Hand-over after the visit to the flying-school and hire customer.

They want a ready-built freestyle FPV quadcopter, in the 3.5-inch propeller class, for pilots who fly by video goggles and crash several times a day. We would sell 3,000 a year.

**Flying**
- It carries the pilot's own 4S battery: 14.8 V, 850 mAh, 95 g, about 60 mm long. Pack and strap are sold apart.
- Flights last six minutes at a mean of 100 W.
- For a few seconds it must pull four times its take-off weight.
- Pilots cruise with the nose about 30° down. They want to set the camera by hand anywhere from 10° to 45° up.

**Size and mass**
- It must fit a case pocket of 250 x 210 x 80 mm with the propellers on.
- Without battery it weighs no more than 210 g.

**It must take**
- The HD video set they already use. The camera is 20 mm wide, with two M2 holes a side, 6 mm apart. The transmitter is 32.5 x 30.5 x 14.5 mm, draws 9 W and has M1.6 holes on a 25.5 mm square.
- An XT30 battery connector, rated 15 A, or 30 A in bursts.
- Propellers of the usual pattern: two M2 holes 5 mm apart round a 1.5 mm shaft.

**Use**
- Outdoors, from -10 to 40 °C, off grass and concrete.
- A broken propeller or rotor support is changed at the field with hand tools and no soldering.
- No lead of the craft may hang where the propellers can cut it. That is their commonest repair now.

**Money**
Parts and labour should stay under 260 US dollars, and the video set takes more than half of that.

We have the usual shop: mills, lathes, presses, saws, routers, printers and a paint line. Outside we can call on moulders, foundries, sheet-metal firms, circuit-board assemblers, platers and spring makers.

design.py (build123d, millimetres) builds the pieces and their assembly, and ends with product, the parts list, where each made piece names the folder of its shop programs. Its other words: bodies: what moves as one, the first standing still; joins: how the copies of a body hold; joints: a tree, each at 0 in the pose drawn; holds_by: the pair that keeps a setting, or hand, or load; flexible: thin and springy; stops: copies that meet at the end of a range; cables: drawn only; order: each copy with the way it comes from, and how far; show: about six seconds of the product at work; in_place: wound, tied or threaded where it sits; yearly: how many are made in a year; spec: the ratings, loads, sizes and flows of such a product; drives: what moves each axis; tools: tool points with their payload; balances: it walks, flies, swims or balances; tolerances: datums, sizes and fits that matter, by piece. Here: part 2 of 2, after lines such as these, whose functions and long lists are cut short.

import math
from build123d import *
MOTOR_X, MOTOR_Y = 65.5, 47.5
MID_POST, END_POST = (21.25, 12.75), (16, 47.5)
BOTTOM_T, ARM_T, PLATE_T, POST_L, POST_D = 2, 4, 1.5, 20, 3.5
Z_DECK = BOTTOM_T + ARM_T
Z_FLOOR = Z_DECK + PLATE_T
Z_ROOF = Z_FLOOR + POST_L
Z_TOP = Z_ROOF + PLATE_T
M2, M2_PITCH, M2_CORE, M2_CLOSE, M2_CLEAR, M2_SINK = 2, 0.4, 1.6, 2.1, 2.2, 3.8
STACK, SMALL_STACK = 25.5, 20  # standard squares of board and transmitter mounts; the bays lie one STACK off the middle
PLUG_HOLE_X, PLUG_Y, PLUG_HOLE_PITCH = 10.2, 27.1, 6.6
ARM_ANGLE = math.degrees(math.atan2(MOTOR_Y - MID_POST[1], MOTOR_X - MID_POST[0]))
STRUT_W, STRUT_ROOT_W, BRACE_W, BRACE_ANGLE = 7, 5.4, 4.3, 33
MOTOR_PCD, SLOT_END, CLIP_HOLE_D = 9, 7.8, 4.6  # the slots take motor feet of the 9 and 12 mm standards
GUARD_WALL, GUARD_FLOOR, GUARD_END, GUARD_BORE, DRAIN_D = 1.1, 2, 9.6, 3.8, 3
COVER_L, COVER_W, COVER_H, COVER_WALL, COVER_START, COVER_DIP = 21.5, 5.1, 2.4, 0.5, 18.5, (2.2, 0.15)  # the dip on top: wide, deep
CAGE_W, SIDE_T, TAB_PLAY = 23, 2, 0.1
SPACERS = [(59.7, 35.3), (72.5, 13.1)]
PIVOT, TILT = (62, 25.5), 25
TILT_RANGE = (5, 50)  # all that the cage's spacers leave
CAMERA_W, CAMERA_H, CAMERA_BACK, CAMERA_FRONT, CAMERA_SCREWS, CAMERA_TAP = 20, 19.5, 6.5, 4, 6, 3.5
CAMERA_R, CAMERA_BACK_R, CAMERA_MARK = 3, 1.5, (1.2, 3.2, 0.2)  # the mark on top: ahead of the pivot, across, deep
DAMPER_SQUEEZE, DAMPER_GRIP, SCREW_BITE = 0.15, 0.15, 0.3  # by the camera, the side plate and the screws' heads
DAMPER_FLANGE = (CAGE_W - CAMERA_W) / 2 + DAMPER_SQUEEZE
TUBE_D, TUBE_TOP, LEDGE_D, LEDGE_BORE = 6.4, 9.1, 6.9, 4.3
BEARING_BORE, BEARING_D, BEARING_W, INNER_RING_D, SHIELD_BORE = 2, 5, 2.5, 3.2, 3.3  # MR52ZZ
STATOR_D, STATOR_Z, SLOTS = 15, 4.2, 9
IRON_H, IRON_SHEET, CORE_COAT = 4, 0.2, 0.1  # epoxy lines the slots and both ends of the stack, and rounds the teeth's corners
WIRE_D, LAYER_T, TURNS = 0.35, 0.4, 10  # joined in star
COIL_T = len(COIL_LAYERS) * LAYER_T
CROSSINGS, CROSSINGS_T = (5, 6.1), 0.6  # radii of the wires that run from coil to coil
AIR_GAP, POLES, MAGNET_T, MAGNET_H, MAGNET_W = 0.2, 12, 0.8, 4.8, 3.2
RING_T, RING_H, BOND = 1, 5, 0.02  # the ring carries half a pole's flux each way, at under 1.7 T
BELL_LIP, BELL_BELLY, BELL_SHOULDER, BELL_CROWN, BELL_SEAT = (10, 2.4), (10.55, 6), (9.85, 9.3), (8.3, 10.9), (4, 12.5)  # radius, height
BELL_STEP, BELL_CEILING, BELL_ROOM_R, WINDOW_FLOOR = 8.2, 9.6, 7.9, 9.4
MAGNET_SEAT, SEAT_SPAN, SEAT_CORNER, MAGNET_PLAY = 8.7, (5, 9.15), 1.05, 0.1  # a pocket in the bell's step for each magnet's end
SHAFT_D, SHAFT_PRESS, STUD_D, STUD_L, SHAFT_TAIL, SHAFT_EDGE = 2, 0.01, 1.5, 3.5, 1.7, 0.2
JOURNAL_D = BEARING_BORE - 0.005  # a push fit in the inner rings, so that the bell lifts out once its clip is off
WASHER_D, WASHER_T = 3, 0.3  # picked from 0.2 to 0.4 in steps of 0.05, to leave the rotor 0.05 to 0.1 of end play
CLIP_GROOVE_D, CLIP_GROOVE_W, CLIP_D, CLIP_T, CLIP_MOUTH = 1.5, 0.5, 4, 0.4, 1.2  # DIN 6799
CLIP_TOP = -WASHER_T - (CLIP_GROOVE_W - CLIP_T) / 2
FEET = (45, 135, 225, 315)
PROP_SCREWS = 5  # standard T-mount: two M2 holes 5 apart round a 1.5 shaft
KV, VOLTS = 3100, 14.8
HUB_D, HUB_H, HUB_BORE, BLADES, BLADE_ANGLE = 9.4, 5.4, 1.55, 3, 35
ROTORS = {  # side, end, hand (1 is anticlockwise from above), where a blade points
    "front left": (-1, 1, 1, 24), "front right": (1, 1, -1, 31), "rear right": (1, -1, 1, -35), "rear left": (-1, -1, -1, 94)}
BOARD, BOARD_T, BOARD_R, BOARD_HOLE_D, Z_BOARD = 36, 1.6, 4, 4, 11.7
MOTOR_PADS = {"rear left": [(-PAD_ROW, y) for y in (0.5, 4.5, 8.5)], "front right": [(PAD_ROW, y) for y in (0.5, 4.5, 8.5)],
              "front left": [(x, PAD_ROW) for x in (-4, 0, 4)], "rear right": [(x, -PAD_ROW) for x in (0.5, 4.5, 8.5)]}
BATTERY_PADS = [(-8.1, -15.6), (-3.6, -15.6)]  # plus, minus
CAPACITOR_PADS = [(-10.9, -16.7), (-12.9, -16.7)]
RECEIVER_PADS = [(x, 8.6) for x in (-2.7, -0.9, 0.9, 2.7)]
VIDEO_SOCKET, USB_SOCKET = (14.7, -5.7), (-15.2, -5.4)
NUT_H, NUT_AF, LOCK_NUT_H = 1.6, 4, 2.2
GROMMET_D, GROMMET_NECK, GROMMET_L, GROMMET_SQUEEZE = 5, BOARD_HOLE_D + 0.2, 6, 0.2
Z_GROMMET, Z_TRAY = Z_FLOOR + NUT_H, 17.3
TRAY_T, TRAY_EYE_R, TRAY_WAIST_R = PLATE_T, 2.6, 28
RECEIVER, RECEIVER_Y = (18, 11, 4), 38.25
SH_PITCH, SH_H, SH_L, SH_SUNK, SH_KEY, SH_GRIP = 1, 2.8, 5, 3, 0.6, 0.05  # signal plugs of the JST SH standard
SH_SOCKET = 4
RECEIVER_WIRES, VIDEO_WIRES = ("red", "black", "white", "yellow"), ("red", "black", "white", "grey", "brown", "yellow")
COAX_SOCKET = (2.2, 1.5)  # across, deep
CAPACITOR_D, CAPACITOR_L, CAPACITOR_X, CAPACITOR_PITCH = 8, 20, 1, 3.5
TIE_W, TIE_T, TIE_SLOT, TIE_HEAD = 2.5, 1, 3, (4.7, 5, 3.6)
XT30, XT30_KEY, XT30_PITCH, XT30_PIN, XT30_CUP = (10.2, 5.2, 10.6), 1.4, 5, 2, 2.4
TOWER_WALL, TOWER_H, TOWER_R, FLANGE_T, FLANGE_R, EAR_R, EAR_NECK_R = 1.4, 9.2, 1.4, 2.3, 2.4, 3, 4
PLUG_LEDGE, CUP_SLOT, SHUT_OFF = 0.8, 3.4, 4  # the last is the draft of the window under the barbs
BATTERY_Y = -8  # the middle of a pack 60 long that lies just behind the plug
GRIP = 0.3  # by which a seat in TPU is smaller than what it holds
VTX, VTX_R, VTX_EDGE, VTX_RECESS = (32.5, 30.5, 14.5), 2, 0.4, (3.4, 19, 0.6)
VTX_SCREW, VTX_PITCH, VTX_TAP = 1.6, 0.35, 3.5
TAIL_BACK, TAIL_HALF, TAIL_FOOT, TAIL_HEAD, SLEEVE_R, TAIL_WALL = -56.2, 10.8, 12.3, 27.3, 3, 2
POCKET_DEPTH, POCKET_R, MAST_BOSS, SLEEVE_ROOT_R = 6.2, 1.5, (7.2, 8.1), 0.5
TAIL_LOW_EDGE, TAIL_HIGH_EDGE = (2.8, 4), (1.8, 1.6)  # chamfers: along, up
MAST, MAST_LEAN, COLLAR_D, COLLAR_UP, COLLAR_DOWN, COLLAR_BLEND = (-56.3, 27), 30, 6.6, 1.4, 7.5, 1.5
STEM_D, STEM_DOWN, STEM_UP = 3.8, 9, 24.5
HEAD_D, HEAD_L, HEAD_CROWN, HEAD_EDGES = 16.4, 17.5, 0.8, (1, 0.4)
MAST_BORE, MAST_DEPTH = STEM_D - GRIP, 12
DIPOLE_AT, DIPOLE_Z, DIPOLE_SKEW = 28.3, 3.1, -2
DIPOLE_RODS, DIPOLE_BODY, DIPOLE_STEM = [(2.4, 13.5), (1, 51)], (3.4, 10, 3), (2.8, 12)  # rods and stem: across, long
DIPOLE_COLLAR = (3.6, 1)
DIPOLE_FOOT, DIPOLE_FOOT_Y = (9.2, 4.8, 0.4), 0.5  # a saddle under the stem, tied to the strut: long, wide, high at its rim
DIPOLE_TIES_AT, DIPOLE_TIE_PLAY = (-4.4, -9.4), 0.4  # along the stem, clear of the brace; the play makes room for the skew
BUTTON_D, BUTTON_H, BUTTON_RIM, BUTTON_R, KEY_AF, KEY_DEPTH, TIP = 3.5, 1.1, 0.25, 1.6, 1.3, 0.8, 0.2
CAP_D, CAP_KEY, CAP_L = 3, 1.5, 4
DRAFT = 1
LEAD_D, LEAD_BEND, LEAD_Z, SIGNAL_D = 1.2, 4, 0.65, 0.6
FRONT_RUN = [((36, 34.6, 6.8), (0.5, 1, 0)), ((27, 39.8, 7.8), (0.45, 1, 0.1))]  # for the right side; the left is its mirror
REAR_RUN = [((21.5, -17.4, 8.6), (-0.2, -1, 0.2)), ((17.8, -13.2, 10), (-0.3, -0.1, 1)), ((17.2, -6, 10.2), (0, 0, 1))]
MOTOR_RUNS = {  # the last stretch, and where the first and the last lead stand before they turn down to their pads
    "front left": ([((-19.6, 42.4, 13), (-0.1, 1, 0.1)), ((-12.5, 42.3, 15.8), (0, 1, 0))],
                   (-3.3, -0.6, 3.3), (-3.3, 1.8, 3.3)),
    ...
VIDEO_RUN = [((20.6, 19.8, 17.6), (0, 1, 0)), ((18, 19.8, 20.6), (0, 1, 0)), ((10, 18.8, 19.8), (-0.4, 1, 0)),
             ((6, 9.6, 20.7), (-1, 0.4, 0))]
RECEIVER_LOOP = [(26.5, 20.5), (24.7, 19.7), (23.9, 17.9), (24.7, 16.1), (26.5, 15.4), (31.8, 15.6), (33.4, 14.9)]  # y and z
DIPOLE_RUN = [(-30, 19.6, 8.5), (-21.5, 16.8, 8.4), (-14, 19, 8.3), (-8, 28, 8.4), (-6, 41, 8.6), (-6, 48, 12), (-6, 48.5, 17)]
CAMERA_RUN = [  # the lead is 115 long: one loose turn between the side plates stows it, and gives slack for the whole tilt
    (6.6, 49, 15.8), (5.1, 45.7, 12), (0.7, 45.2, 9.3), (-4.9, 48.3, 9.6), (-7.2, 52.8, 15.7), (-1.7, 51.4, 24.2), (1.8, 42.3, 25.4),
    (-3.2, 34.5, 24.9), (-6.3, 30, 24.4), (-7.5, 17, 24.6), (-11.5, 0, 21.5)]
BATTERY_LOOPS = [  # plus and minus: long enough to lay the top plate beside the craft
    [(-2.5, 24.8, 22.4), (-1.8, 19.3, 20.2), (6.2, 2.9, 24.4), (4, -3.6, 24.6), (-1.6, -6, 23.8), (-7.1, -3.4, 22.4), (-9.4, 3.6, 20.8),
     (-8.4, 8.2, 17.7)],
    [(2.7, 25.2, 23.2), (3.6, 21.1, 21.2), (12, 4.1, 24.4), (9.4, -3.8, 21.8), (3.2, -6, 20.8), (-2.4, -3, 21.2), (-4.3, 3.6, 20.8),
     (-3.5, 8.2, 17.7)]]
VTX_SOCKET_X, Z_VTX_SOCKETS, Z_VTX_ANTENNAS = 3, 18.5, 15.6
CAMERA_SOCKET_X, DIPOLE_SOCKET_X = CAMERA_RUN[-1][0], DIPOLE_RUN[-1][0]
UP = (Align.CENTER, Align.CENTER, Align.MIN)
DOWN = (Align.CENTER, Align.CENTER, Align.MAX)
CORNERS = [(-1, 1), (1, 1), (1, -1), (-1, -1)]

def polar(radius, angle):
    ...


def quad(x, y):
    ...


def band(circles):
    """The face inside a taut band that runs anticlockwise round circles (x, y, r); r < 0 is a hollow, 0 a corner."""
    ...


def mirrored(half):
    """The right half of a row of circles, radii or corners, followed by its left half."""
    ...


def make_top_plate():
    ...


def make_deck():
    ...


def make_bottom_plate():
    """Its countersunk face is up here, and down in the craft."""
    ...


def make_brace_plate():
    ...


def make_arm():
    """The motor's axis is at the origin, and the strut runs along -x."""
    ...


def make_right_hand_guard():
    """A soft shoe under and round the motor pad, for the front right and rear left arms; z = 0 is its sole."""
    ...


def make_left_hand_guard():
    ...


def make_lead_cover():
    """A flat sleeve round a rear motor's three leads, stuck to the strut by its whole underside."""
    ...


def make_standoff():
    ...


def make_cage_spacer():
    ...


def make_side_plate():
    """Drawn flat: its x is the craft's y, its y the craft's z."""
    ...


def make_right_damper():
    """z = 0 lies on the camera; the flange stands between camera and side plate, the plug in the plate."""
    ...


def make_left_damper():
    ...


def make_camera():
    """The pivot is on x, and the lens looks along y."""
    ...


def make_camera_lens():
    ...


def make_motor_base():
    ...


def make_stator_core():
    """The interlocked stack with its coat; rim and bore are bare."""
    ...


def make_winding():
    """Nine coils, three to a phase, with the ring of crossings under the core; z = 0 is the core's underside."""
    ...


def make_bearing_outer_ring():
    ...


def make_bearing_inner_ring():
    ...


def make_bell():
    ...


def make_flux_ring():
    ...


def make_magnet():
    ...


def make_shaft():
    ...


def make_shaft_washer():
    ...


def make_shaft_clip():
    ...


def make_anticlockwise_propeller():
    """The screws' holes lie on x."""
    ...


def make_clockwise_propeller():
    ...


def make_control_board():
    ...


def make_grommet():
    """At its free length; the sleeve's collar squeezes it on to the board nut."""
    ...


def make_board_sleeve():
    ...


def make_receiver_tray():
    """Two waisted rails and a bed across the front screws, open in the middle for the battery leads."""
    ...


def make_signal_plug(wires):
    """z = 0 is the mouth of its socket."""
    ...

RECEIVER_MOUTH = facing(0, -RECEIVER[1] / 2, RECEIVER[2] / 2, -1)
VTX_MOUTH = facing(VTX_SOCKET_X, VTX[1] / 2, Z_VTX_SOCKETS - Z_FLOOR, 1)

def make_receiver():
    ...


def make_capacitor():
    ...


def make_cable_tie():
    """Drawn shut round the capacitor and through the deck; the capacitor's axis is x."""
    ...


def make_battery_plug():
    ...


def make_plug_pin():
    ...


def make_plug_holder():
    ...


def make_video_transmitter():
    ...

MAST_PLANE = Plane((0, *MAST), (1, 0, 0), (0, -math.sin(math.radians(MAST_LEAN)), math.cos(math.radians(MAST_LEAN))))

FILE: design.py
def make_tail_holder(bored=True):
    """In the craft's coordinates; the pocket for the antenna leads opens forward."""
    x, y = END_POST[0], -END_POST[1]
    with BuildPart() as holder:
        with BuildSketch(Plane.XY.offset(TAIL_FOOT)):
            add(band(mirrored([(TAIL_HALF, TAIL_BACK, 0), (x, y, SLEEVE_R),
                               (x - SLEEVE_R - SLEEVE_ROOT_R, y + SLEEVE_ROOT_R, -SLEEVE_ROOT_R)])))
        extrude(amount=TAIL_HEAD - TAIL_FOOT)
        with BuildSketch(Plane.YZ):
            for z, (along, up), way in ((TAIL_FOOT, TAIL_LOW_EDGE, 1), (TAIL_HEAD, TAIL_HIGH_EDGE, -1)):
                Polygon(*[(TAIL_BACK, z), (TAIL_BACK + along, z), (TAIL_BACK, z + way * up)][::way], align=None)
        extrude(amount=x, both=True, mode=Mode.SUBTRACT)
        with Locations(MAST_PLANE.offset(COLLAR_UP)):
            Cylinder(COLLAR_D / 2, COLLAR_UP + COLLAR_DOWN, align=DOWN)
        fillet(holder.edges().filter_by(GeomType.ELLIPSE).filter_by_position(Axis.X, -COLLAR_D, COLLAR_D), COLLAR_BLEND)
        with BuildSketch(Plane.XZ.offset(-y)):
            with Locations((0, (TAIL_FOOT + TAIL_HEAD) / 2)):
                RectangleRounded(2 * TAIL_HALF, TAIL_HEAD - TAIL_FOOT - 2 * TAIL_WALL, POCKET_R)
            with Locations((0, TAIL_HEAD)):
                Rectangle(*MAST_BOSS, align=(Align.CENTER, Align.MAX), mode=Mode.SUBTRACT)
        extrude(amount=POCKET_DEPTH, taper=DRAFT, mode=Mode.SUBTRACT)
        if bored:
            with Locations(MAST_PLANE.offset(COLLAR_UP)):
                Hole(MAST_BORE / 2, MAST_DEPTH)
        with Locations((x, y), (-x, y)):
            Hole(POST_D / 2 - GRIP / 2, 2 * TAIL_HEAD)
    return holder.part


def make_video_antenna():
    top, r, (low, high) = STEM_UP + HEAD_L, HEAD_D / 2, HEAD_EDGES
    with BuildPart() as antenna:
        with BuildSketch(Plane.XZ):
            with BuildLine():
                Polyline((0, top + HEAD_CROWN), (0, -STEM_DOWN), (STEM_D / 2, -STEM_DOWN), (STEM_D / 2, STEM_UP),
                         (r - low, STEM_UP), (r, STEM_UP + low), (r, top - high), (r - high, top))
                TangentArc((0, top + HEAD_CROWN), (r - high, top), tangent=(1, 0))
            make_face()
        revolve(axis=Axis.Z)
    return antenna.part


def make_receiver_antenna():
    """A T dipole: its stem lies on the arm along -x, and the motor leads pass under its bar."""
    with BuildPart() as antenna:
        with Locations((0, 0, DIPOLE_Z)):
            Box(*DIPOLE_BODY)
            fillet(antenna.edges().filter_by(Axis.Y), DIPOLE_BODY[2] / 4)
            for d, length in DIPOLE_RODS:
                Cylinder(d / 2, length, rotation=(90, 0, 0))
            Cylinder(DIPOLE_STEM[0] / 2, DIPOLE_STEM[1], rotation=(0, -90, 0), align=UP)
        with Locations((-DIPOLE_STEM[1], 0, DIPOLE_Z)):
            Cylinder(DIPOLE_COLLAR[0] / 2, DIPOLE_COLLAR[1], rotation=(0, 90, 0), align=UP)
        with BuildSketch(Plane.YZ.offset(-DIPOLE_STEM[1])):
            left, right = (DIPOLE_FOOT_Y + side * DIPOLE_FOOT[1] / 2 for side in (-1, 1))
            Polygon((left, 0), (right, 0), (right, DIPOLE_FOOT[2]), (0, DIPOLE_Z), (left, DIPOLE_FOOT[2]), align=None)
        extrude(amount=DIPOLE_FOOT[0])
    return antenna.part


def make_antenna_tie():
    """Drawn shut round the receiver antenna's stem and the strut, in the antenna's coordinates; its head lies behind the strut."""
    front, rear = STRUT_W / 2 - STRUT_ROOT_W - DIPOLE_TIE_PLAY, STRUT_W / 2
    with BuildPart() as tie:
        with BuildSketch(Plane.YZ):
            for grown, mode in ((TIE_T, Mode.ADD), (0, Mode.SUBTRACT)):
                add(band([(0, DIPOLE_Z, DIPOLE_STEM[0] / 2 + grown), (front, 0, grown), (front, -ARM_T, grown), (rear, -ARM_T, grown),
                          (rear, 0, grown)]), mode=mode)
        extrude(amount=TIE_W / 2, both=True)
        with Locations((0, rear, -ARM_T / 2)):
            Box(TIE_HEAD[0], TIE_HEAD[2], TIE_HEAD[1], align=(Align.CENTER, Align.MIN, Align.CENTER))
    return tie.part


def make_button_screw(length):
    with BuildPart() as screw:
        with BuildSketch(Plane.XZ):
            with BuildLine():
                flat, rim = (M2 / 2, BUTTON_H), (BUTTON_D / 2, BUTTON_RIM)
                Polyline(flat, (0, BUTTON_H), (0, -length), (M2 / 2 - TIP, -length), (M2 / 2, TIP - length), (M2 / 2, 0), (BUTTON_D / 2, 0),
                         rim)
                RadiusArc(flat, rim, BUTTON_R)
            make_face()
        revolve(axis=Axis.Z)
        with BuildSketch(Plane.XY.offset(BUTTON_H)):
            RegularPolygon(KEY_AF / 2, 6, major_radius=False)
        extrude(amount=-KEY_DEPTH, mode=Mode.SUBTRACT)
    return screw.part


def make_countersunk_screw(length):
    with BuildPart() as screw:
        Cylinder(M2 / 2, length, align=DOWN)
        chamfer(screw.edges().sort_by(Axis.Z)[0], TIP)
        Cone(M2 / 2, M2_SINK / 2, (M2_SINK - M2) / 2, align=DOWN)
        with BuildSketch():
            RegularPolygon(KEY_AF / 2, 6, major_radius=False)
        extrude(amount=-KEY_DEPTH, mode=Mode.SUBTRACT)
    return screw.part


def make_transmitter_screw():
    with BuildPart() as screw:
        Cylinder(VTX_SCREW / 2, CAP_L, align=DOWN)
        Cylinder(CAP_D / 2, VTX_SCREW, align=UP)
        with BuildSketch(Plane.XY.offset(VTX_SCREW)):
            RegularPolygon(CAP_KEY / 2, 6, major_radius=False)
        extrude(amount=-KEY_DEPTH, mode=Mode.SUBTRACT)
    return screw.part


def make_nut(height=NUT_H):
    with BuildPart() as nut:
        with BuildSketch():
            RegularPolygon(NUT_AF / 2, 6, major_radius=False)
        extrude(amount=NUT_H)
        Cylinder(NUT_AF / 2 - TIP / 2, height, align=UP)  # a lock nut's collar
        Hole(M2 / 2)
    return nut.part


# Places
OVER = Rot(180, 0, 0)
STRUTS = [Location((sx * MOTOR_X, sy * MOTOR_Y, Z_DECK), math.degrees(math.atan2(sy * math.tan(math.radians(ARM_ANGLE)), sx)))
          for sx, sy in CORNERS]
BELLS = [Location((sx * MOTOR_X, sy * MOTOR_Y, Z_DECK), angle - hand * BLADE_ANGLE) for sx, sy, hand, angle in ROTORS.values()]
CAMERA = Location((0, *PIVOT), (TILT, 0, 0))
RIGHT, LEFT = Location(Plane.YZ), Location(Plane((0, 0, 0), (0, 1, 0), (-1, 0, 0)))
BOARD_SCREWS = [(x, STACK + y) for x, y in quad(STACK / 2, STACK / 2)]
POSTS = quad(*MID_POST) + quad(*END_POST)
DIPOLE = STRUTS[0] * Location((-DIPOLE_AT, 0), DIPOLE_SKEW)
PLUG = Pos(0, PLUG_Y, Z_TOP + PLUG_LEDGE)
RECEIVER_AT, VTX_AT = Pos(0, RECEIVER_Y, Z_TRAY + TRAY_T), Pos(0, -STACK, Z_FLOOR)
RECEIVER_PLUG, VIDEO_PLUG = RECEIVER_AT * Location(RECEIVER_MOUTH), VTX_AT * Location(VTX_MOUTH)
MAGNETS = [[at * Location((0, 0, MAGNET_SEAT - MAGNET_H), k * 360 / POLES) for at in BELLS for k in range(first, POLES, 2)] for first in (0, 1)]

if __name__ == "__main__":
    arm, brace, cover, side_plate = make_arm(), make_brace_plate(), make_lead_cover(), make_side_plate()
    left_guard, right_guard = make_left_hand_guard(), make_right_hand_guard()
    standoff, spacer, grommet, pin = make_standoff(), make_cage_spacer(), make_grommet(), make_plug_pin()
    base, core, winding, sleeve = make_motor_base(), make_stator_core(), make_winding(), make_board_sleeve()
    outer_ring, inner_ring = make_bearing_outer_ring(), make_bearing_inner_ring()
    bell, flux_ring, north, south = make_bell(), make_flux_ring(), make_magnet(), make_magnet()
    shaft, washer, clip = make_shaft(), make_shaft_washer(), make_shaft_clip()
    anticlockwise, clockwise = make_anticlockwise_propeller(), make_clockwise_propeller()
    button = {length: make_button_screw(length) for length in (6, 8, 16)}
    sunk = {length: make_countersunk_screw(length) for length in (6, 12)}
    nut, lock_nut, small_screw, antenna_tie = make_nut(), make_nut(LOCK_NUT_H), make_transmitter_screw(), make_antenna_tie()
    assembly = Compound(children=[
        Pos(0, 0, Z_DECK) * make_deck(),  # Deck-1
        Pos(0, 0, Z_ROOF) * make_top_plate(),  # Top plate-1
        Pos(0, 0, BOTTOM_T) * OVER * make_bottom_plate(),  # Bottom plate-1
        *[Pos(0, end * END_POST[1], BOTTOM_T) * OVER * brace for end in (1, -1)],  # Brace plate
        *[at * (Pos(0, 0, -ARM_T) if sx == sy else OVER) * arm for at, (sx, sy) in zip(STRUTS, CORNERS)],  # Arm
        *[at * Pos(0, 0, -Z_DECK) * left_guard for at in STRUTS[0::2]],  # Left hand guard
        *[at * Pos(0, 0, -Z_DECK) * right_guard for at in STRUTS[1::2]],  # Right hand guard
        *[at * Pos(-COVER_START - COVER_L, side * (STRUT_W - STRUT_ROOT_W) / 2) * cover for at, side in zip(STRUTS[2:], (1, -1))],  # Lead cover
        *[Pos(x, y, Z_FLOOR) * standoff for x, y in POSTS],  # Standoff
        *[Pos(x, y) * OVER * sunk[12] for x, y in POSTS],  # Frame screw with thread lock
        *[Pos(x, y, Z_TOP) * sunk[6] for x, y in POSTS[:4] + POSTS[6:]],  # Top screw with thread lock
        *[Pos(x, y, Z_TOP) * button[6] for x, y in POSTS[4:6]],  # Nose screw with thread lock
        *[Pos(x, 0) * RIGHT * side_plate for x in (-CAGE_W / 2 - SIDE_T, CAGE_W / 2)],  # Side plate
        *[Pos(-CAGE_W / 2, y, z) * RIGHT * spacer for y, z in SPACERS],  # Cage spacer
        *[Pos(0, y, z) * side * Pos(0, 0, CAGE_W / 2 + SIDE_T) * button[6] for side in (LEFT, RIGHT) for y, z in SPACERS],  # Cage screw with thread lock
        CAMERA * LEFT * Pos(0, 0, CAGE_W / 2 - DAMPER_FLANGE) * make_left_damper(),  # Left damper-1
        CAMERA * RIGHT * Pos(0, 0, CAGE_W / 2 - DAMPER_FLANGE) * make_right_damper(),  # Right damper-1
        CAMERA * make_camera(),  # Camera-1
        CAMERA * make_camera_lens(),  # Camera lens-1
        *[CAMERA * Pos(0, 0, z) * side * Pos(0, 0, CAGE_W / 2 + SIDE_T - SCREW_BITE) * button[6] for side in (LEFT, RIGHT) for z in (0, -CAMERA_SCREWS)],  # Camera screw with thread lock
        *[at * base for at in STRUTS],  # Motor base
        *[at * Pos(0, 0, STATOR_Z) * core for at in STRUTS],  # Stator core
        *[at * Pos(0, 0, STATOR_Z) * winding for at in STRUTS],  # Stator winding
        *[at * Pos(0, 0, z) * outer_ring for at in STRUTS for z in (0, TUBE_TOP - BEARING_W)],  # Bearing outer ring
        *[at * Pos(0, 0, z) * inner_ring for at in BELLS for z in (0, TUBE_TOP - BEARING_W)],  # Bearing inner ring
        *[at * bell for at in BELLS],  # Motor bell
        *[at * Pos(0, 0, BELL_STEP - RING_H) * flux_ring for at in BELLS],  # Rotor flux ring
        *[at * north for at in MAGNETS[0]],  # North rotor magnet
        *[at * south for at in MAGNETS[1]],  # South rotor magnet
        *[at * shaft for at in BELLS],  # Motor shaft
        *[at * Pos(0, 0, -WASHER_T) * washer for at in BELLS],  # Shaft washer
        *[at * Pos(0, 0, CLIP_TOP - CLIP_T) * clip for at in BELLS],  # Shaft clip
        *[at * Pos(*polar(MOTOR_PCD / 2, angle), -ARM_T) * OVER * button[6] for at in STRUTS for angle in FEET],  # Motor screw with thread lock
        *[at * Pos(0, 0, BELL_SEAT[1]) * anticlockwise for at in BELLS[0::2]],  # Anticlockwise propeller
        *[at * Pos(0, 0, BELL_SEAT[1]) * clockwise for at in BELLS[1::2]],  # Clockwise propeller
        *[at * Pos(side * PROP_SCREWS / 2, 0, BELL_SEAT[1] + HUB_H) * button[8] for at in BELLS for side in (-1, 1)],  # Propeller screw
        Pos(0, STACK, Z_BOARD) * make_control_board(),  # Control board-1
        *[Pos(x, y, Z_DECK) * OVER * button[16] for x, y in BOARD_SCREWS],  # Board screw with thread lock
        *[Pos(x, y, Z_FLOOR) * nut for x, y in BOARD_SCREWS],  # Board nut
        *[Pos(x, y, Z_GROMMET) * grommet for x, y in BOARD_SCREWS],  # Board grommet
        *[Pos(x, y, Z_GROMMET) * sleeve for x, y in BOARD_SCREWS],  # Board sleeve
        Pos(0, STACK, Z_TRAY) * make_receiver_tray(),  # Receiver tray-1
        *[Pos(x, y, Z_TRAY + TRAY_T) * lock_nut for x, y in BOARD_SCREWS],  # Tray nut
        RECEIVER_AT * make_receiver(),  # Receiver-1
        RECEIVER_PLUG * make_signal_plug(RECEIVER_WIRES),  # Receiver plug-1
        DIPOLE * make_receiver_antenna(),  # Receiver antenna-1
        *[DIPOLE * Pos(x, 0) * antenna_tie for x in DIPOLE_TIES_AT],  # Antenna tie
        Pos(CAPACITOR_X, 0, Z_FLOOR + CAPACITOR_D / 2) * make_capacitor(),  # Capacitor-1
        Pos(0, 0, Z_FLOOR + CAPACITOR_D / 2) * make_cable_tie(),  # Cable tie-1
        Pos(0, PLUG_Y, Z_TOP) * make_plug_holder(),  # Plug holder-1
        PLUG * make_battery_plug(),  # Battery plug-1
        *[PLUG * Pos(side * XT30_PITCH / 2, 0) * pin for side in (-1, 1)],  # Battery plug pin
        *[Pos(side * PLUG_HOLE_X, PLUG_Y, Z_TOP + FLANGE_T) * button[8] for side in (-1, 1)],  # Plug screw
        *[Pos(side * PLUG_HOLE_X, PLUG_Y, Z_ROOF) * OVER * lock_nut for side in (-1, 1)],  # Plug nut
        VTX_AT * make_video_transmitter(),  # Video transmitter-1
        VIDEO_PLUG * make_signal_plug(VIDEO_WIRES),  # Video plug-1
        *[Pos(x, -y, Z_DECK) * OVER * small_screw for x, y in BOARD_SCREWS],  # Transmitter screw with thread lock
        Location() * make_tail_holder(),  # Tail holder-1
        Location(MAST_PLANE) * make_video_antenna(),  # Video antenna-1
    ])


def copies(name, count, first=1):
    return [f"{name}-{k}" for k in range(first, first + count)]


def of_motor(k, name, each=1):
    """The copies of a piece that belong to motor k, counted from 0."""
    return copies(name, each, each * k + 1)


def put(names, way=(0, 0, 1), travel=30):
    return {"put": [names] if isinstance(names, str) else names, "from": list(way), "travel": travel}


def made(name, material, finish, **more):
    return {name: {"folder": name.lower().replace(" ", "_"), "material": material, "finish": finish, **more}}


def thread(male, start, end, d=M2, pitch=M2_PITCH):
    return {"male": male, "d": d, "pitch": pitch, "from": list(start), "to": list(end)}


def button_screw(length, lock=""):
    return {"bought": f"hexagon socket button head screw M2x{length}, 10.9, nickel plated{lock}", "material": "steel",
            "finish": "#949496 steel", "threads": [thread(True, (0, 0, 0), (0, 0, -length))]}


def countersunk_screw(length):
    return {"bought": f"hexagon socket countersunk screw M2x{length}, head {M2_SINK}, 10.9, nickel plated", "material": "steel",
            "finish": "#66666a steel", "threads": [thread(True, (0, 0, (M2 - M2_SINK) / 2), (0, 0, -length))]}


def cable(d, finish, points, first=None, last=None, body="frame"):
    """A lead through points; first and last are the ways in which it leaves and arrives, and body holds its first point."""
    points = [Vector(p) for p in points]
    ways = [((b - a).normalized() + (c - b).normalized()) for a, b, c in zip(points, points[1:], points[2:])]
    ways = [Vector(first) if first else points[1] - points[0], *ways, Vector(last) if last else points[-1] - points[-2]]
    return {"d": d, "finish": finish,
            "through": [["frame" if k else body, list(p), list(w.normalized())] for k, (p, w) in enumerate(zip(points, ways))]}


def on_board(x, y, above=0):
    return x, STACK + y, Z_BOARD + BOARD_T + above


def ribbon(stations, lane):
    """The points of the lead that lies so far from a ribbon's middle."""
    return [Vector(middle) + Vector(across).normalized() * lane for middle, across in stations]


def motor_leads(k, name):
    """Three leads side by side from the winding along the strut; the front ones turn on to the brace, the rear ones pass inside the standoffs."""
    (sx, sy), (last_run, first_turn, last_turn) = CORNERS[k], MOTOR_RUNS[name]
    strut = lambda u, v, z=LEAD_Z: ((STRUTS[k] * Pos(-u, sx * sy * v, z)).position, STRUTS[k].y_axis.direction * sx * sy)
    middle = (STRUT_ROOT_W - STRUT_W) / 2 if sy < 0 else LEAD_D / 2
    marks = (COVER_START, COVER_START + COVER_L, COVER_START + COVER_L + 2 * LEAD_D) if sy < 0 else (COVER_START, DIPOLE_AT - 3 * LEAD_D)
    stations = [strut(CROSSINGS[0] + LEAD_D / 2, middle, STATOR_Z - COIL_T), strut(GUARD_END, middle, LEAD_D),
                strut(GUARD_END + LEAD_BEND, middle, LEAD_Z + COVER_WALL / 2 * (sy < 0)),
                *(strut(u, middle, COVER_H / 2 if sy < 0 else LEAD_Z) for u in marks)]
    stations += [[(sx * x, y, z) for x, y, z in station] for station in (REAR_RUN if sy < 0 else FRONT_RUN)] + last_run
    pads = sorted((Vector(on_board(*at)) for at in MOTOR_PADS[name]), key=lambda pad: (pad - Vector(last_run[-1][0])).length)
    turns = [Vector(first_turn), (Vector(first_turn) + Vector(last_turn)) / 2, Vector(last_turn)]
    knee = lambda turn: Vector(turn.X, turn.Y) * (1 - math.sqrt(0.5)) + Vector(0, 0, turn.Z * math.sqrt(0.5))
    return [cable(LEAD_D, "black plastic", [*ribbon(stations, lane * LEAD_D), pad + turn, pad + knee(turn), pad], last=BELOW)
            for lane, pad, turn in zip((-1, 0, 1), pads, turns)]


def battery_leads():
    """From the plug's cups round a loop in the middle bay to the board, and from the board's underside to the capacitor."""
    for side, colour, loop, pad, eye in zip((-1, 1), ("red", "black"), BATTERY_LOOPS, BATTERY_PADS, CAPACITOR_PADS):
        cup = (PLUG * Pos(side * XT30_PITCH / 2, 0, -XT30_CUP)).position
        yield cable(2.2, f"{colour} silicone", [cup, *loop, on_board(*pad)], BELOW, BELOW)
        start = Vector(CAPACITOR_X - CAPACITOR_L / 2, -side * CAPACITOR_PITCH / 2, Z_FLOOR + CAPACITOR_D / 2)
        end = Vector(on_board(*eye, -BOARD_T))
        yield cable(0.8, f"{colour} silicone", [start, (end.X - LEAD_D / 2, (start.Y + end.Y) / 2, Z_GROMMET), end], (-1, 0, 0), (0, 0, 1))


def signal_leads():
    lane = lambda wires, pin: (pin - (len(wires) - 1) / 2) * SH_PITCH
    through = lambda plug: [(plug * Pos(0, 0, z)).position for z in (-SH_SOCKET, 0, SH_L - SH_SUNK)]
    video = [(on_board(BOARD / 2, VIDEO_SOCKET[1], BOARD_T), (0, 1, 0)), *VIDEO_RUN, *((at, (-1, 0, 0)) for at in through(VIDEO_PLUG)[::-1])]
    for pin, colour in enumerate(VIDEO_WIRES):
        yield cable(SIGNAL_D, f"{colour} silicone", ribbon(video, lane(VIDEO_WIRES, pin)), (1, 0, 0), BACK)
    for pin, (colour, (x, y)) in enumerate(zip(RECEIVER_WIRES, RECEIVER_PADS)):
        start = [at + Vector(lane(RECEIVER_WIRES, pin), 0) for at in through(RECEIVER_PLUG)]
        loop = [(start[0].X, *at) for at in RECEIVER_LOOP[:-2]] + [(x, *at) for at in RECEIVER_LOOP[-2:]]
        yield cable(SIGNAL_D, f"{colour} silicone", [*start, *loop, on_board(x, y)], BACK, BELOW)
    stem, socket = DIPOLE * Pos(-DIPOLE_STEM[1], 0, DIPOLE_Z), (DIPOLE_SOCKET_X, RECEIVER_Y + RECEIVER[1] / 2 - COAX_SOCKET[1], Z_RECEIVER)
    yield cable(1.1, "black rubber", [stem.position, *DIPOLE_RUN, socket], last=BACK)
    outlet, socket = CAMERA * Pos(CAMERA_R, -CAMERA_BACK, -CAMERA_SCREWS / 2), (CAMERA_SOCKET_X, VTX_FRONT, Z_VTX_SOCKETS)
    yield cable(1.6, "black rubber", [outlet.position, *CAMERA_RUN, socket], tuple(-CAMERA.y_axis.direction), BACK, "camera")
    for side in (-1, 1):
        foot = MAST_PLANE.from_local_coords((side * STEM_D / 6, 0, -STEM_DOWN))
        run = [foot, (side * STEM_D / 2, -END_POST[1], Z_VTX_ANTENNAS), (side * STEM_D, VTX_BACK, Z_VTX_ANTENNAS)]
        yield cable(1.1, "black rubber", run, tuple(-MAST_PLANE.z_dir), (0, 1, 0))


def magnets(k):
    return [copy for pole in ("North", "South") for copy in of_motor(k, f"{pole} rotor magnet", POLES // 2)]


def motor_steps(k):
    """The core is wound by itself. Each finished rotor is balanced to G6.3, with a dab of epoxy putty under its ring that is not drawn."""
    part = lambda name, each=1: of_motor(k, name, each)
    outer, inner = part("Bearing outer ring", 2), part("Bearing inner ring", 2)
    return [
        {"group": f"rotor {k + 1}", "steps": [
            {"put": part("Motor bell")}, put(part("Motor shaft"), BELOW), put(part("Rotor flux ring"), BELOW), put(magnets(k), BELOW)]},
        {"group": f"stator {k + 1}", "steps": [{"put": part("Stator core")}, {"put": part("Stator winding"), "in_place": "wound"}]},
        {"group": f"motor {k + 1}", "steps": [
            {"put": part("Motor base")}, put([outer[0], inner[0]], BELOW), put([outer[1], inner[1]]), put(f"@stator {k + 1}"),
            put(f"@rotor {k + 1}"), put(part("Shaft washer"), BELOW), put(part("Shaft clip"), tuple(-BELLS[k].x_axis.direction), 12)]}]


def motor_joins(k):
    part = lambda name, each=1: of_motor(k, name, each)
    base, core, bell, ring, shaft = (part(name)[0] for name in ("Motor base", "Stator core", "Motor bell", "Rotor flux ring", "Motor shaft"))
    return [[core, base, "glue"], [*part("Stator winding"), core, "tie"],
            *([outer, base, "press"] for outer in part("Bearing outer ring", 2)),
            # The inner rings are a push fit by hand on the shaft, and their balls keep them in place
            *([inner, shaft, "press"] for inner in part("Bearing inner ring", 2)),
            [shaft, bell, "press"],  # 0.004 to 0.012 tight, with retaining compound: 180 N at the least, and under the hub's yield
            [ring, bell, "glue"], *([magnet, ring, "glue"] for magnet in magnets(k)), [*part("Shaft clip"), shaft, "snap"]]


BELOW, BACK = (0, 0, -1), (0, -1, 0)
CARBON, BLACK, ANODISED = "#3c3c3e plastic", "#2b2b2c plastic", "#4a4a4c anodised"
PROPELLERS = ["Anticlockwise propeller-1", "Clockwise propeller-1", "Anticlockwise propeller-2", "Clockwise propeller-2"]
ROTOR_PARTS = {"Motor bell": 1, "Rotor flux ring": 1, "North rotor magnet": POLES // 2, "South rotor magnet": POLES // 2, "Motor shaft": 1,
               "Shaft washer": 1, "Shaft clip": 1, "Bearing inner ring": 2, "Propeller screw": 2}
TORQUE_PER_AMP = 60 / (math.tau * KV)
RATED_AMPS, PEAK_AMPS = 6, 13  # of a motor; the peak is full throttle on a full battery
THRUST = 6  # newtons on a motor: 4.8 at full throttle, and a quarter more for gusts
BEARING = {"bought": "ball bearing MR52ZZ 2 x 5 x 2.5", "material": "bearing steel", "finish": "steel"}
CAMERA_UNIT, PLUG_UNIT = "HD FPV camera 20 mm, 155 degrees, with coaxial lead", "XT30 battery plug, male, 15 A, 30 A peak"
VTX_FRONT, VTX_BACK = (side * (VTX[1] / 2 - COAX_SOCKET[1]) - STACK for side in (1, -1))  # floors of the coaxial sockets
Z_RECEIVER = Z_TRAY + TRAY_T + RECEIVER[2] / 2

product = {
    "name": "FPV quadcopter drone, 3.5 inch",
    "yearly": 3000,
    "pieces": {
        **{name: piece for part in [
            *(made(name, "phenolic laminate", CARBON)
              for name in ("Deck", "Top plate", "Bottom plate", "Brace plate", "Arm", "Side plate", "Receiver tray")),
            *(made(name, "TPU", BLACK) for name in ("Left hand guard", "Right hand guard", "Tail holder", "Plug holder")),
            *(made(name, "silicone", "#303031 rubber") for name in ("Left damper", "Right damper")),
            *(made(name, "PA6", "#9a9a9c plastic")  # smoke-tinted nylon, since polycarbonate fills no blade under 1 here
              for name in ("Anticlockwise propeller", "Clockwise propeller")),
            *(made(name, "aluminium 6061-T6", ANODISED) for name in ("Standoff", "Cage spacer", "Board sleeve")),
            *(made(name, "aluminium 7075-T6", ANODISED) for name in ("Motor base", "Motor bell")),
            made("Rotor flux ring", "free-cutting steel 11SMnPb30", "nickel"),
            made("Motor shaft", "stainless steel 420", "steel"),
            made("Control board", "FR4", "green")] for name, piece in part.items()},
        "Stator core": {
            "bought": f"stator core {STATOR_D} x {IRON_H}, {SLOTS} slots, interlocked laminations of {IRON_SHEET} in high-frequency "
                      f"electrical steel 20JNEH1200, epoxy coated {CORE_COAT}", "material": "steel", "finish": "#4f7d4a paint", "grams": 2.4},
        "Stator winding": {
            "bought": f"enamelled copper wire {WIRE_D}, class 200, wound {TURNS} turns a tooth for a brushless outrunner motor 1504, "
                      f"{KV} KV, {VOLTS} V, {PEAK_AMPS} A", "material": "copper", "finish": "copper", "grams": 1.2},
        **{f"{pole} rotor magnet": {
            "bought": f"neodymium arc magnet N52H, {MAGNET_W} x {MAGNET_H} x {MAGNET_T}, magnetised radially, {pole.lower()} pole inward",
            "material": "neodymium", "finish": "nickel", "grams": 0.09} for pole in ("North", "South")},
        "Bearing outer ring": {**BEARING, "grams": 0.13}, "Bearing inner ring": {**BEARING, "grams": 0.06},
        "Shaft washer": {"bought": "brass shim washer 2.1 x 3 x 0.3", "material": "brass", "finish": "brass"},
        "Shaft clip": {"bought": "DIN6799 1.5"},
        "Frame screw with thread lock": countersunk_screw(12), "Top screw with thread lock": countersunk_screw(6),
        **{f"{name} screw with thread lock": button_screw(6) for name in ("Nose", "Cage", "Camera", "Motor")},
        "Plug screw": button_screw(8), "Board screw with thread lock": button_screw(16),
        "Propeller screw": button_screw(8, ", with nylon locking patch"),
        "Transmitter screw with thread lock": {"bought": "ISO4762 M1.6x4"},
        "Board nut": {"bought": "ISO4032 M2", "finish": "blackened steel"}, "Tray nut": {"bought": "ISO10511 M2"},
        "Plug nut": {"bought": "ISO10511 M2"},
        "Board grommet": {"bought": f"silicone damping grommet for flight controllers, M3 x {GROMMET_L}, for a {BOARD_HOLE_D} mm hole",
                          "material": "silicone", "finish": "#303031 rubber"},
        "Lead cover": {"bought": f"flat PVC sleeving {COVER_W} x {COVER_H}, cut to {COVER_L}", "material": "PVC", "finish": "#4a4a4c plastic"},
        **{f"{name} plug": {"bought": f"JST SH plug, {len(wires)} ways, crimped on its leads", "material": "pa66", "finish": "white plastic"}
           for name, wires in (("Receiver", RECEIVER_WIRES), ("Video", VIDEO_WIRES))},
        "Camera": {"bought": CAMERA_UNIT, "material": "aluminium", "finish": "#333335 plastic", "grams": 7.8,
                   "threads": [thread(False, (side * CAMERA_W / 2, 0, z), (side * (CAMERA_W / 2 - CAMERA_TAP), 0, z)) for side in (-1, 1)
                               for z in (0, -CAMERA_SCREWS)]},
        "Camera lens": {"bought": CAMERA_UNIT, "material": "glass", "finish": "#14181f plastic", "grams": 0.5},
        "Video transmitter": {"bought": "digital video transmitter 5.8 GHz, 7.4 to 26.4 V, 9 W", "material": "aluminium",
                              "finish": "#505052 anodised", "grams": 28.1,
                              "threads": [thread(False, (x, y, 0), (x, y, VTX_TAP), VTX_SCREW, VTX_PITCH)
                                          for x, y in quad(STACK / 2, STACK / 2)]},
        "Video antenna": {"bought": "dual band antenna 2.4 and 5.8 GHz, with two coaxial leads", "material": "ABS",
                          "finish": "#363638 plastic", "grams": 3},
        "Receiver": {"bought": "radio receiver module 2.4 GHz, 5 V, sleeved", "material": "FR4", "finish": "black plastic", "grams": 0.8},
        "Receiver antenna": {"bought": f"T dipole antenna 2.4 GHz, stem {DIPOLE_STEM[1]} long, with coaxial lead", "material": "PVC", "finish": BLACK, "grams": 0.7},
        "Capacitor": {"bought": "electrolytic capacitor 470 uF 35 V, low ESR, 8 x 20", "material": "aluminium", "finish": "black plastic",
                      "grams": 1.7},
        "Cable tie": {"bought": "cable tie 2.5 x 100, nylon, 80 N", "material": "pa66", "finish": "black plastic", "grams": 0.3,
                      "flexible": True},
        "Antenna tie": {"bought": "cable tie 2.5 x 100, nylon, 80 N", "material": "pa66", "finish": "black plastic", "grams": 0.3,
                        "flexible": True},
        "Battery plug": {"bought": PLUG_UNIT, "material": "PA6", "finish": "#202021 plastic", "grams": 0.4},
        "Battery plug pin": {"bought": PLUG_UNIT, "material": "brass", "finish": "gold", "grams": 0.3},
    },

    "tolerances": {
        "Motor shaft": {"features": [{"at": [JOURNAL_D / 2, 0, BEARING_W], "size": "h5"},
                                     {"at": [(SHAFT_D + SHAFT_PRESS) / 2, 0, BELL_CROWN[1]], "size": "js5"}]},
        "Motor bell": {"features": [{"at": [0, SHAFT_D / 2, BELL_CROWN[1]], "d": SHAFT_D, "size": "H5"}]},
        "Motor base": {"features": [{"at": [0, 0, z], "size": "H6", "position": 0.02} for z in (BEARING_W / 2, TUBE_TOP - BEARING_W / 2)]},
    },
    "bodies": {
        "frame": ["Deck-1"],
        **{f"{name} rotor": [PROPELLERS[k], *(copy for part, each in ROTOR_PARTS.items() for copy in of_motor(k, part, each))]
           for k, name in enumerate(ROTORS)},
        "camera": ["Camera-1", "Camera lens-1", *copies("Camera screw with thread lock", 4)],
    },
    "joins": [
        *(join for k in range(len(ROTORS)) for join in motor_joins(k)),
        # These three are stuck with double-sided acrylic tape, which is not drawn
        ["Lead cover-1", "Arm-3", "glue"], ["Lead cover-2", "Arm-4", "glue"], ["Receiver-1", "Receiver tray-1", "glue"],
        # Cut and renewed when the arm is changed
        *([tie, held, "tie"] for tie in copies("Antenna tie", len(DIPOLE_TIES_AT)) for held in ("Receiver antenna-1", "Arm-1")),
        ["Battery plug-1", "Plug holder-1", "snap"], ["Video antenna-1", "Tail holder-1", "press"],
        ["Tail holder-1", "Standoff-7", "press"], ["Tail holder-1", "Standoff-8", "press"],
        ["Cable tie-1", "Capacitor-1", "tie"], ["Cable tie-1", "Deck-1", "tie"],
        ["Receiver plug-1", "Receiver-1", "press"], ["Video plug-1", "Video transmitter-1", "press"],
    ],
    "joints": [
        *({"name": f"{name} rotor", "type": "hinge", "on": "frame", "moves": f"{name} rotor",
           "at": [sx * MOTOR_X, sy * MOTOR_Y, Z_DECK + STATOR_Z], "axis": [0, 0, 1]}
          for name, (sx, sy, _, _) in ROTORS.items()),
        {"name": "camera tilt", "type": "hinge", "on": "frame", "moves": "camera", "at": [0, *PIVOT], "axis": [1, 0, 0],
         "range": [end - TILT for end in TILT_RANGE], "holds_by": ["Right damper-1", "Camera-1"]},
    ],
    "stops": [{"joint": "camera tilt", "at": end - TILT, "between": ["Camera screw with thread lock-4", "Right damper-1"]}
              for end in TILT_RANGE],
    "drives": [{"joint": f"{name} rotor", "by": [f"Stator winding-{k + 1}", f"Rotor flux ring-{k + 1}"],
                "rated": round(RATED_AMPS * TORQUE_PER_AMP, 3), "peak": round(PEAK_AMPS * TORQUE_PER_AMP, 3),
                "speed": round(KV * VOLTS * 6, -3)} for k, name in enumerate(ROTORS)],
    "balances": True,
    "tools": [{"on": "Top plate-1", "at": [0, BATTERY_Y, Z_TOP], "payload_kg": 0.095}],  # the battery; it and its strap are sold apart
    # Rails: VBAT 14.8 V (16.8 V full) from the 4S battery through the XT30 plug and two 18 AWG leads to the board's pads:
    #   4 A in hover and 7 A on average. The processor reads the pack's current on the board's shunts, and takes the throttle back so
    #   that it stays within the plug's ratings: 30 A for five seconds at most, then 15 A. At their lasting torque the bridges pass 0.6 of
    #   the phases' current on to the pack: 15 A for all four, and 25 A with one of them at its peak. The board itself bears 53 A.
    #   5 V, 2 A from the board's step-down converter; 3.3 V, 0.5 A for the logic and 9 V, 0.1 A for the gates from its linear regulators.
    # Motors: each has a bridge of six 60 A transistors on VBAT with its own driver and controller, and three 24 AWG leads in thin FEP;
    #   6 A lasting, 13 A peak in the phases. There are no brakes or encoders.
    # Video transmitter: VBAT, 0.6 A, and two serial ports, by six wires from the board's socket.
    #   It feeds the camera by one coaxial lead, and its antenna by two.
    # Receiver: 5 V less a diode's drop, 0.1 A, and a serial port, by four wires; one coaxial lead to its antenna.
    # Gyro and barometer lie on the board, on 3.3 V. The board has no sink: the rotors' wash cools it.
    # There is no fuse or stop button: the radio disarms the motors, and the plug isolates the craft.
    #   The processor stops all motors by itself after 0.5 s without the radio link, or when a driven rotor has stood still for 0.3 s.
    # The coaxial leads end in their own small plugs, which lie in the sockets, and the front motors' leads are taped to the arms;
    #   these plugs and the tape are not drawn
    "cables": [*(lead for k, name in enumerate(ROTORS) for lead in motor_leads(k, name)), *battery_leads(), *signal_leads()],
    "order": [
        *(step for k in range(len(ROTORS)) for step in motor_steps(k)),
        {"group": "board", "steps": [{"put": ["Control board-1"]}, put(copies("Board grommet", 4), BELOW),
                                     put(copies("Board sleeve", 4))]},
        {"group": "left side", "steps": [{"put": ["Side plate-1"]}, put("Left damper-1", (1, 0, 0))]},
        {"group": "right side", "steps": [{"put": ["Side plate-2"]}, put("Right damper-1", (-1, 0, 0))]},
        {"group": "cage", "steps": [
            {"put": ["Camera-1", "Camera lens-1"]}, put("@left side", (-1, 0, 0)),
            put(copies("Camera screw with thread lock", 2), (-1, 0, 0)), put(copies("Cage spacer", 2), (1, 0, 0)),
            put(copies("Cage screw with thread lock", 2), (-1, 0, 0)), put("@right side", (1, 0, 0)),
            put(copies("Camera screw with thread lock", 2, 3) + copies("Cage screw with thread lock", 2, 3), (1, 0, 0))]},
        {"group": "roof", "steps": [
            {"put": ["Top plate-1"]}, put("Plug holder-1"), put(copies("Plug screw", 2)), put(copies("Plug nut", 2), BELOW),
            put(["Battery plug-1", *copies("Battery plug pin", 2)])]},
        {"put": ["Deck-1"]}, put(copies("Board screw with thread lock", 4), BELOW), put(copies("Board nut", 4)),
        put("Video transmitter-1"), put(copies("Transmitter screw with thread lock", 4), BELOW), put("Capacitor-1"),
        {"put": ["Cable tie-1"], "in_place": "tied"},
        put(copies("Arm", 4), BELOW), put(["Bottom plate-1", *copies("Brace plate", 2)], BELOW),
        put(copies("Frame screw with thread lock", 8), BELOW), put(copies("Standoff", 8)),
        put(copies("Left hand guard", 2) + copies("Right hand guard", 2), BELOW), put([f"@motor {k + 1}" for k in range(len(ROTORS))]),
        put(copies("Motor screw with thread lock", 16), BELOW), put(copies("Lead cover", 2)),
        # The board comes with the receiver's lead on it; the leads of motors and capacitor are soldered before the tray goes on
        put("@board"), put("Receiver tray-1"), put(copies("Tray nut", 4)), put("Receiver-1"),
        put("Receiver plug-1", BACK, 2 * SH_L), put("Video plug-1", (0, 1, 0), 2 * SH_L),
        put("Receiver antenna-1"), {"put": copies("Antenna tie", len(DIPOLE_TIES_AT)), "in_place": "tied"},
        put("Tail holder-1"), put("Video antenna-1", tuple(MAST_PLANE.z_dir)), put("@cage", travel=40),
        # The battery leads are soldered last, through the tray's open mouth; unscrewed, the plug's holder passes the top plate's window
        put("@roof"), put(copies("Top screw with thread lock", 6) + copies("Nose screw with thread lock", 2)), put(PROPELLERS),
        put(copies("Propeller screw", 8)),
    ],
    "show": [
        {"move": {"camera tilt": TILT_RANGE[0] - TILT}, "seconds": 0.7},
        {"move": {"camera tilt": TILT_RANGE[1] - TILT}, "seconds": 0.8},
        {"move": {f"{name} rotor": hand * 360 for name, (_, _, hand, _) in ROTORS.items()}, "seconds": 1.5, "steady": True},
        {"move": {f"{name} rotor": hand * 2520 for name, (_, _, hand, _) in ROTORS.items()}, "seconds": 3, "steady": True},
    ],
    "spec": {"grams": 186.1, "volts": VOLTS, "watts": 100,  # watts: the mean of a six-minute flight
             "celsius": [-10, 40], "ambient": 40, "use": "outdoor",
             "loads": [{"on": base, "newtons": THRUST, "way": [0, 0, 1]} for base in copies("Motor base", len(ROTORS))]},
}
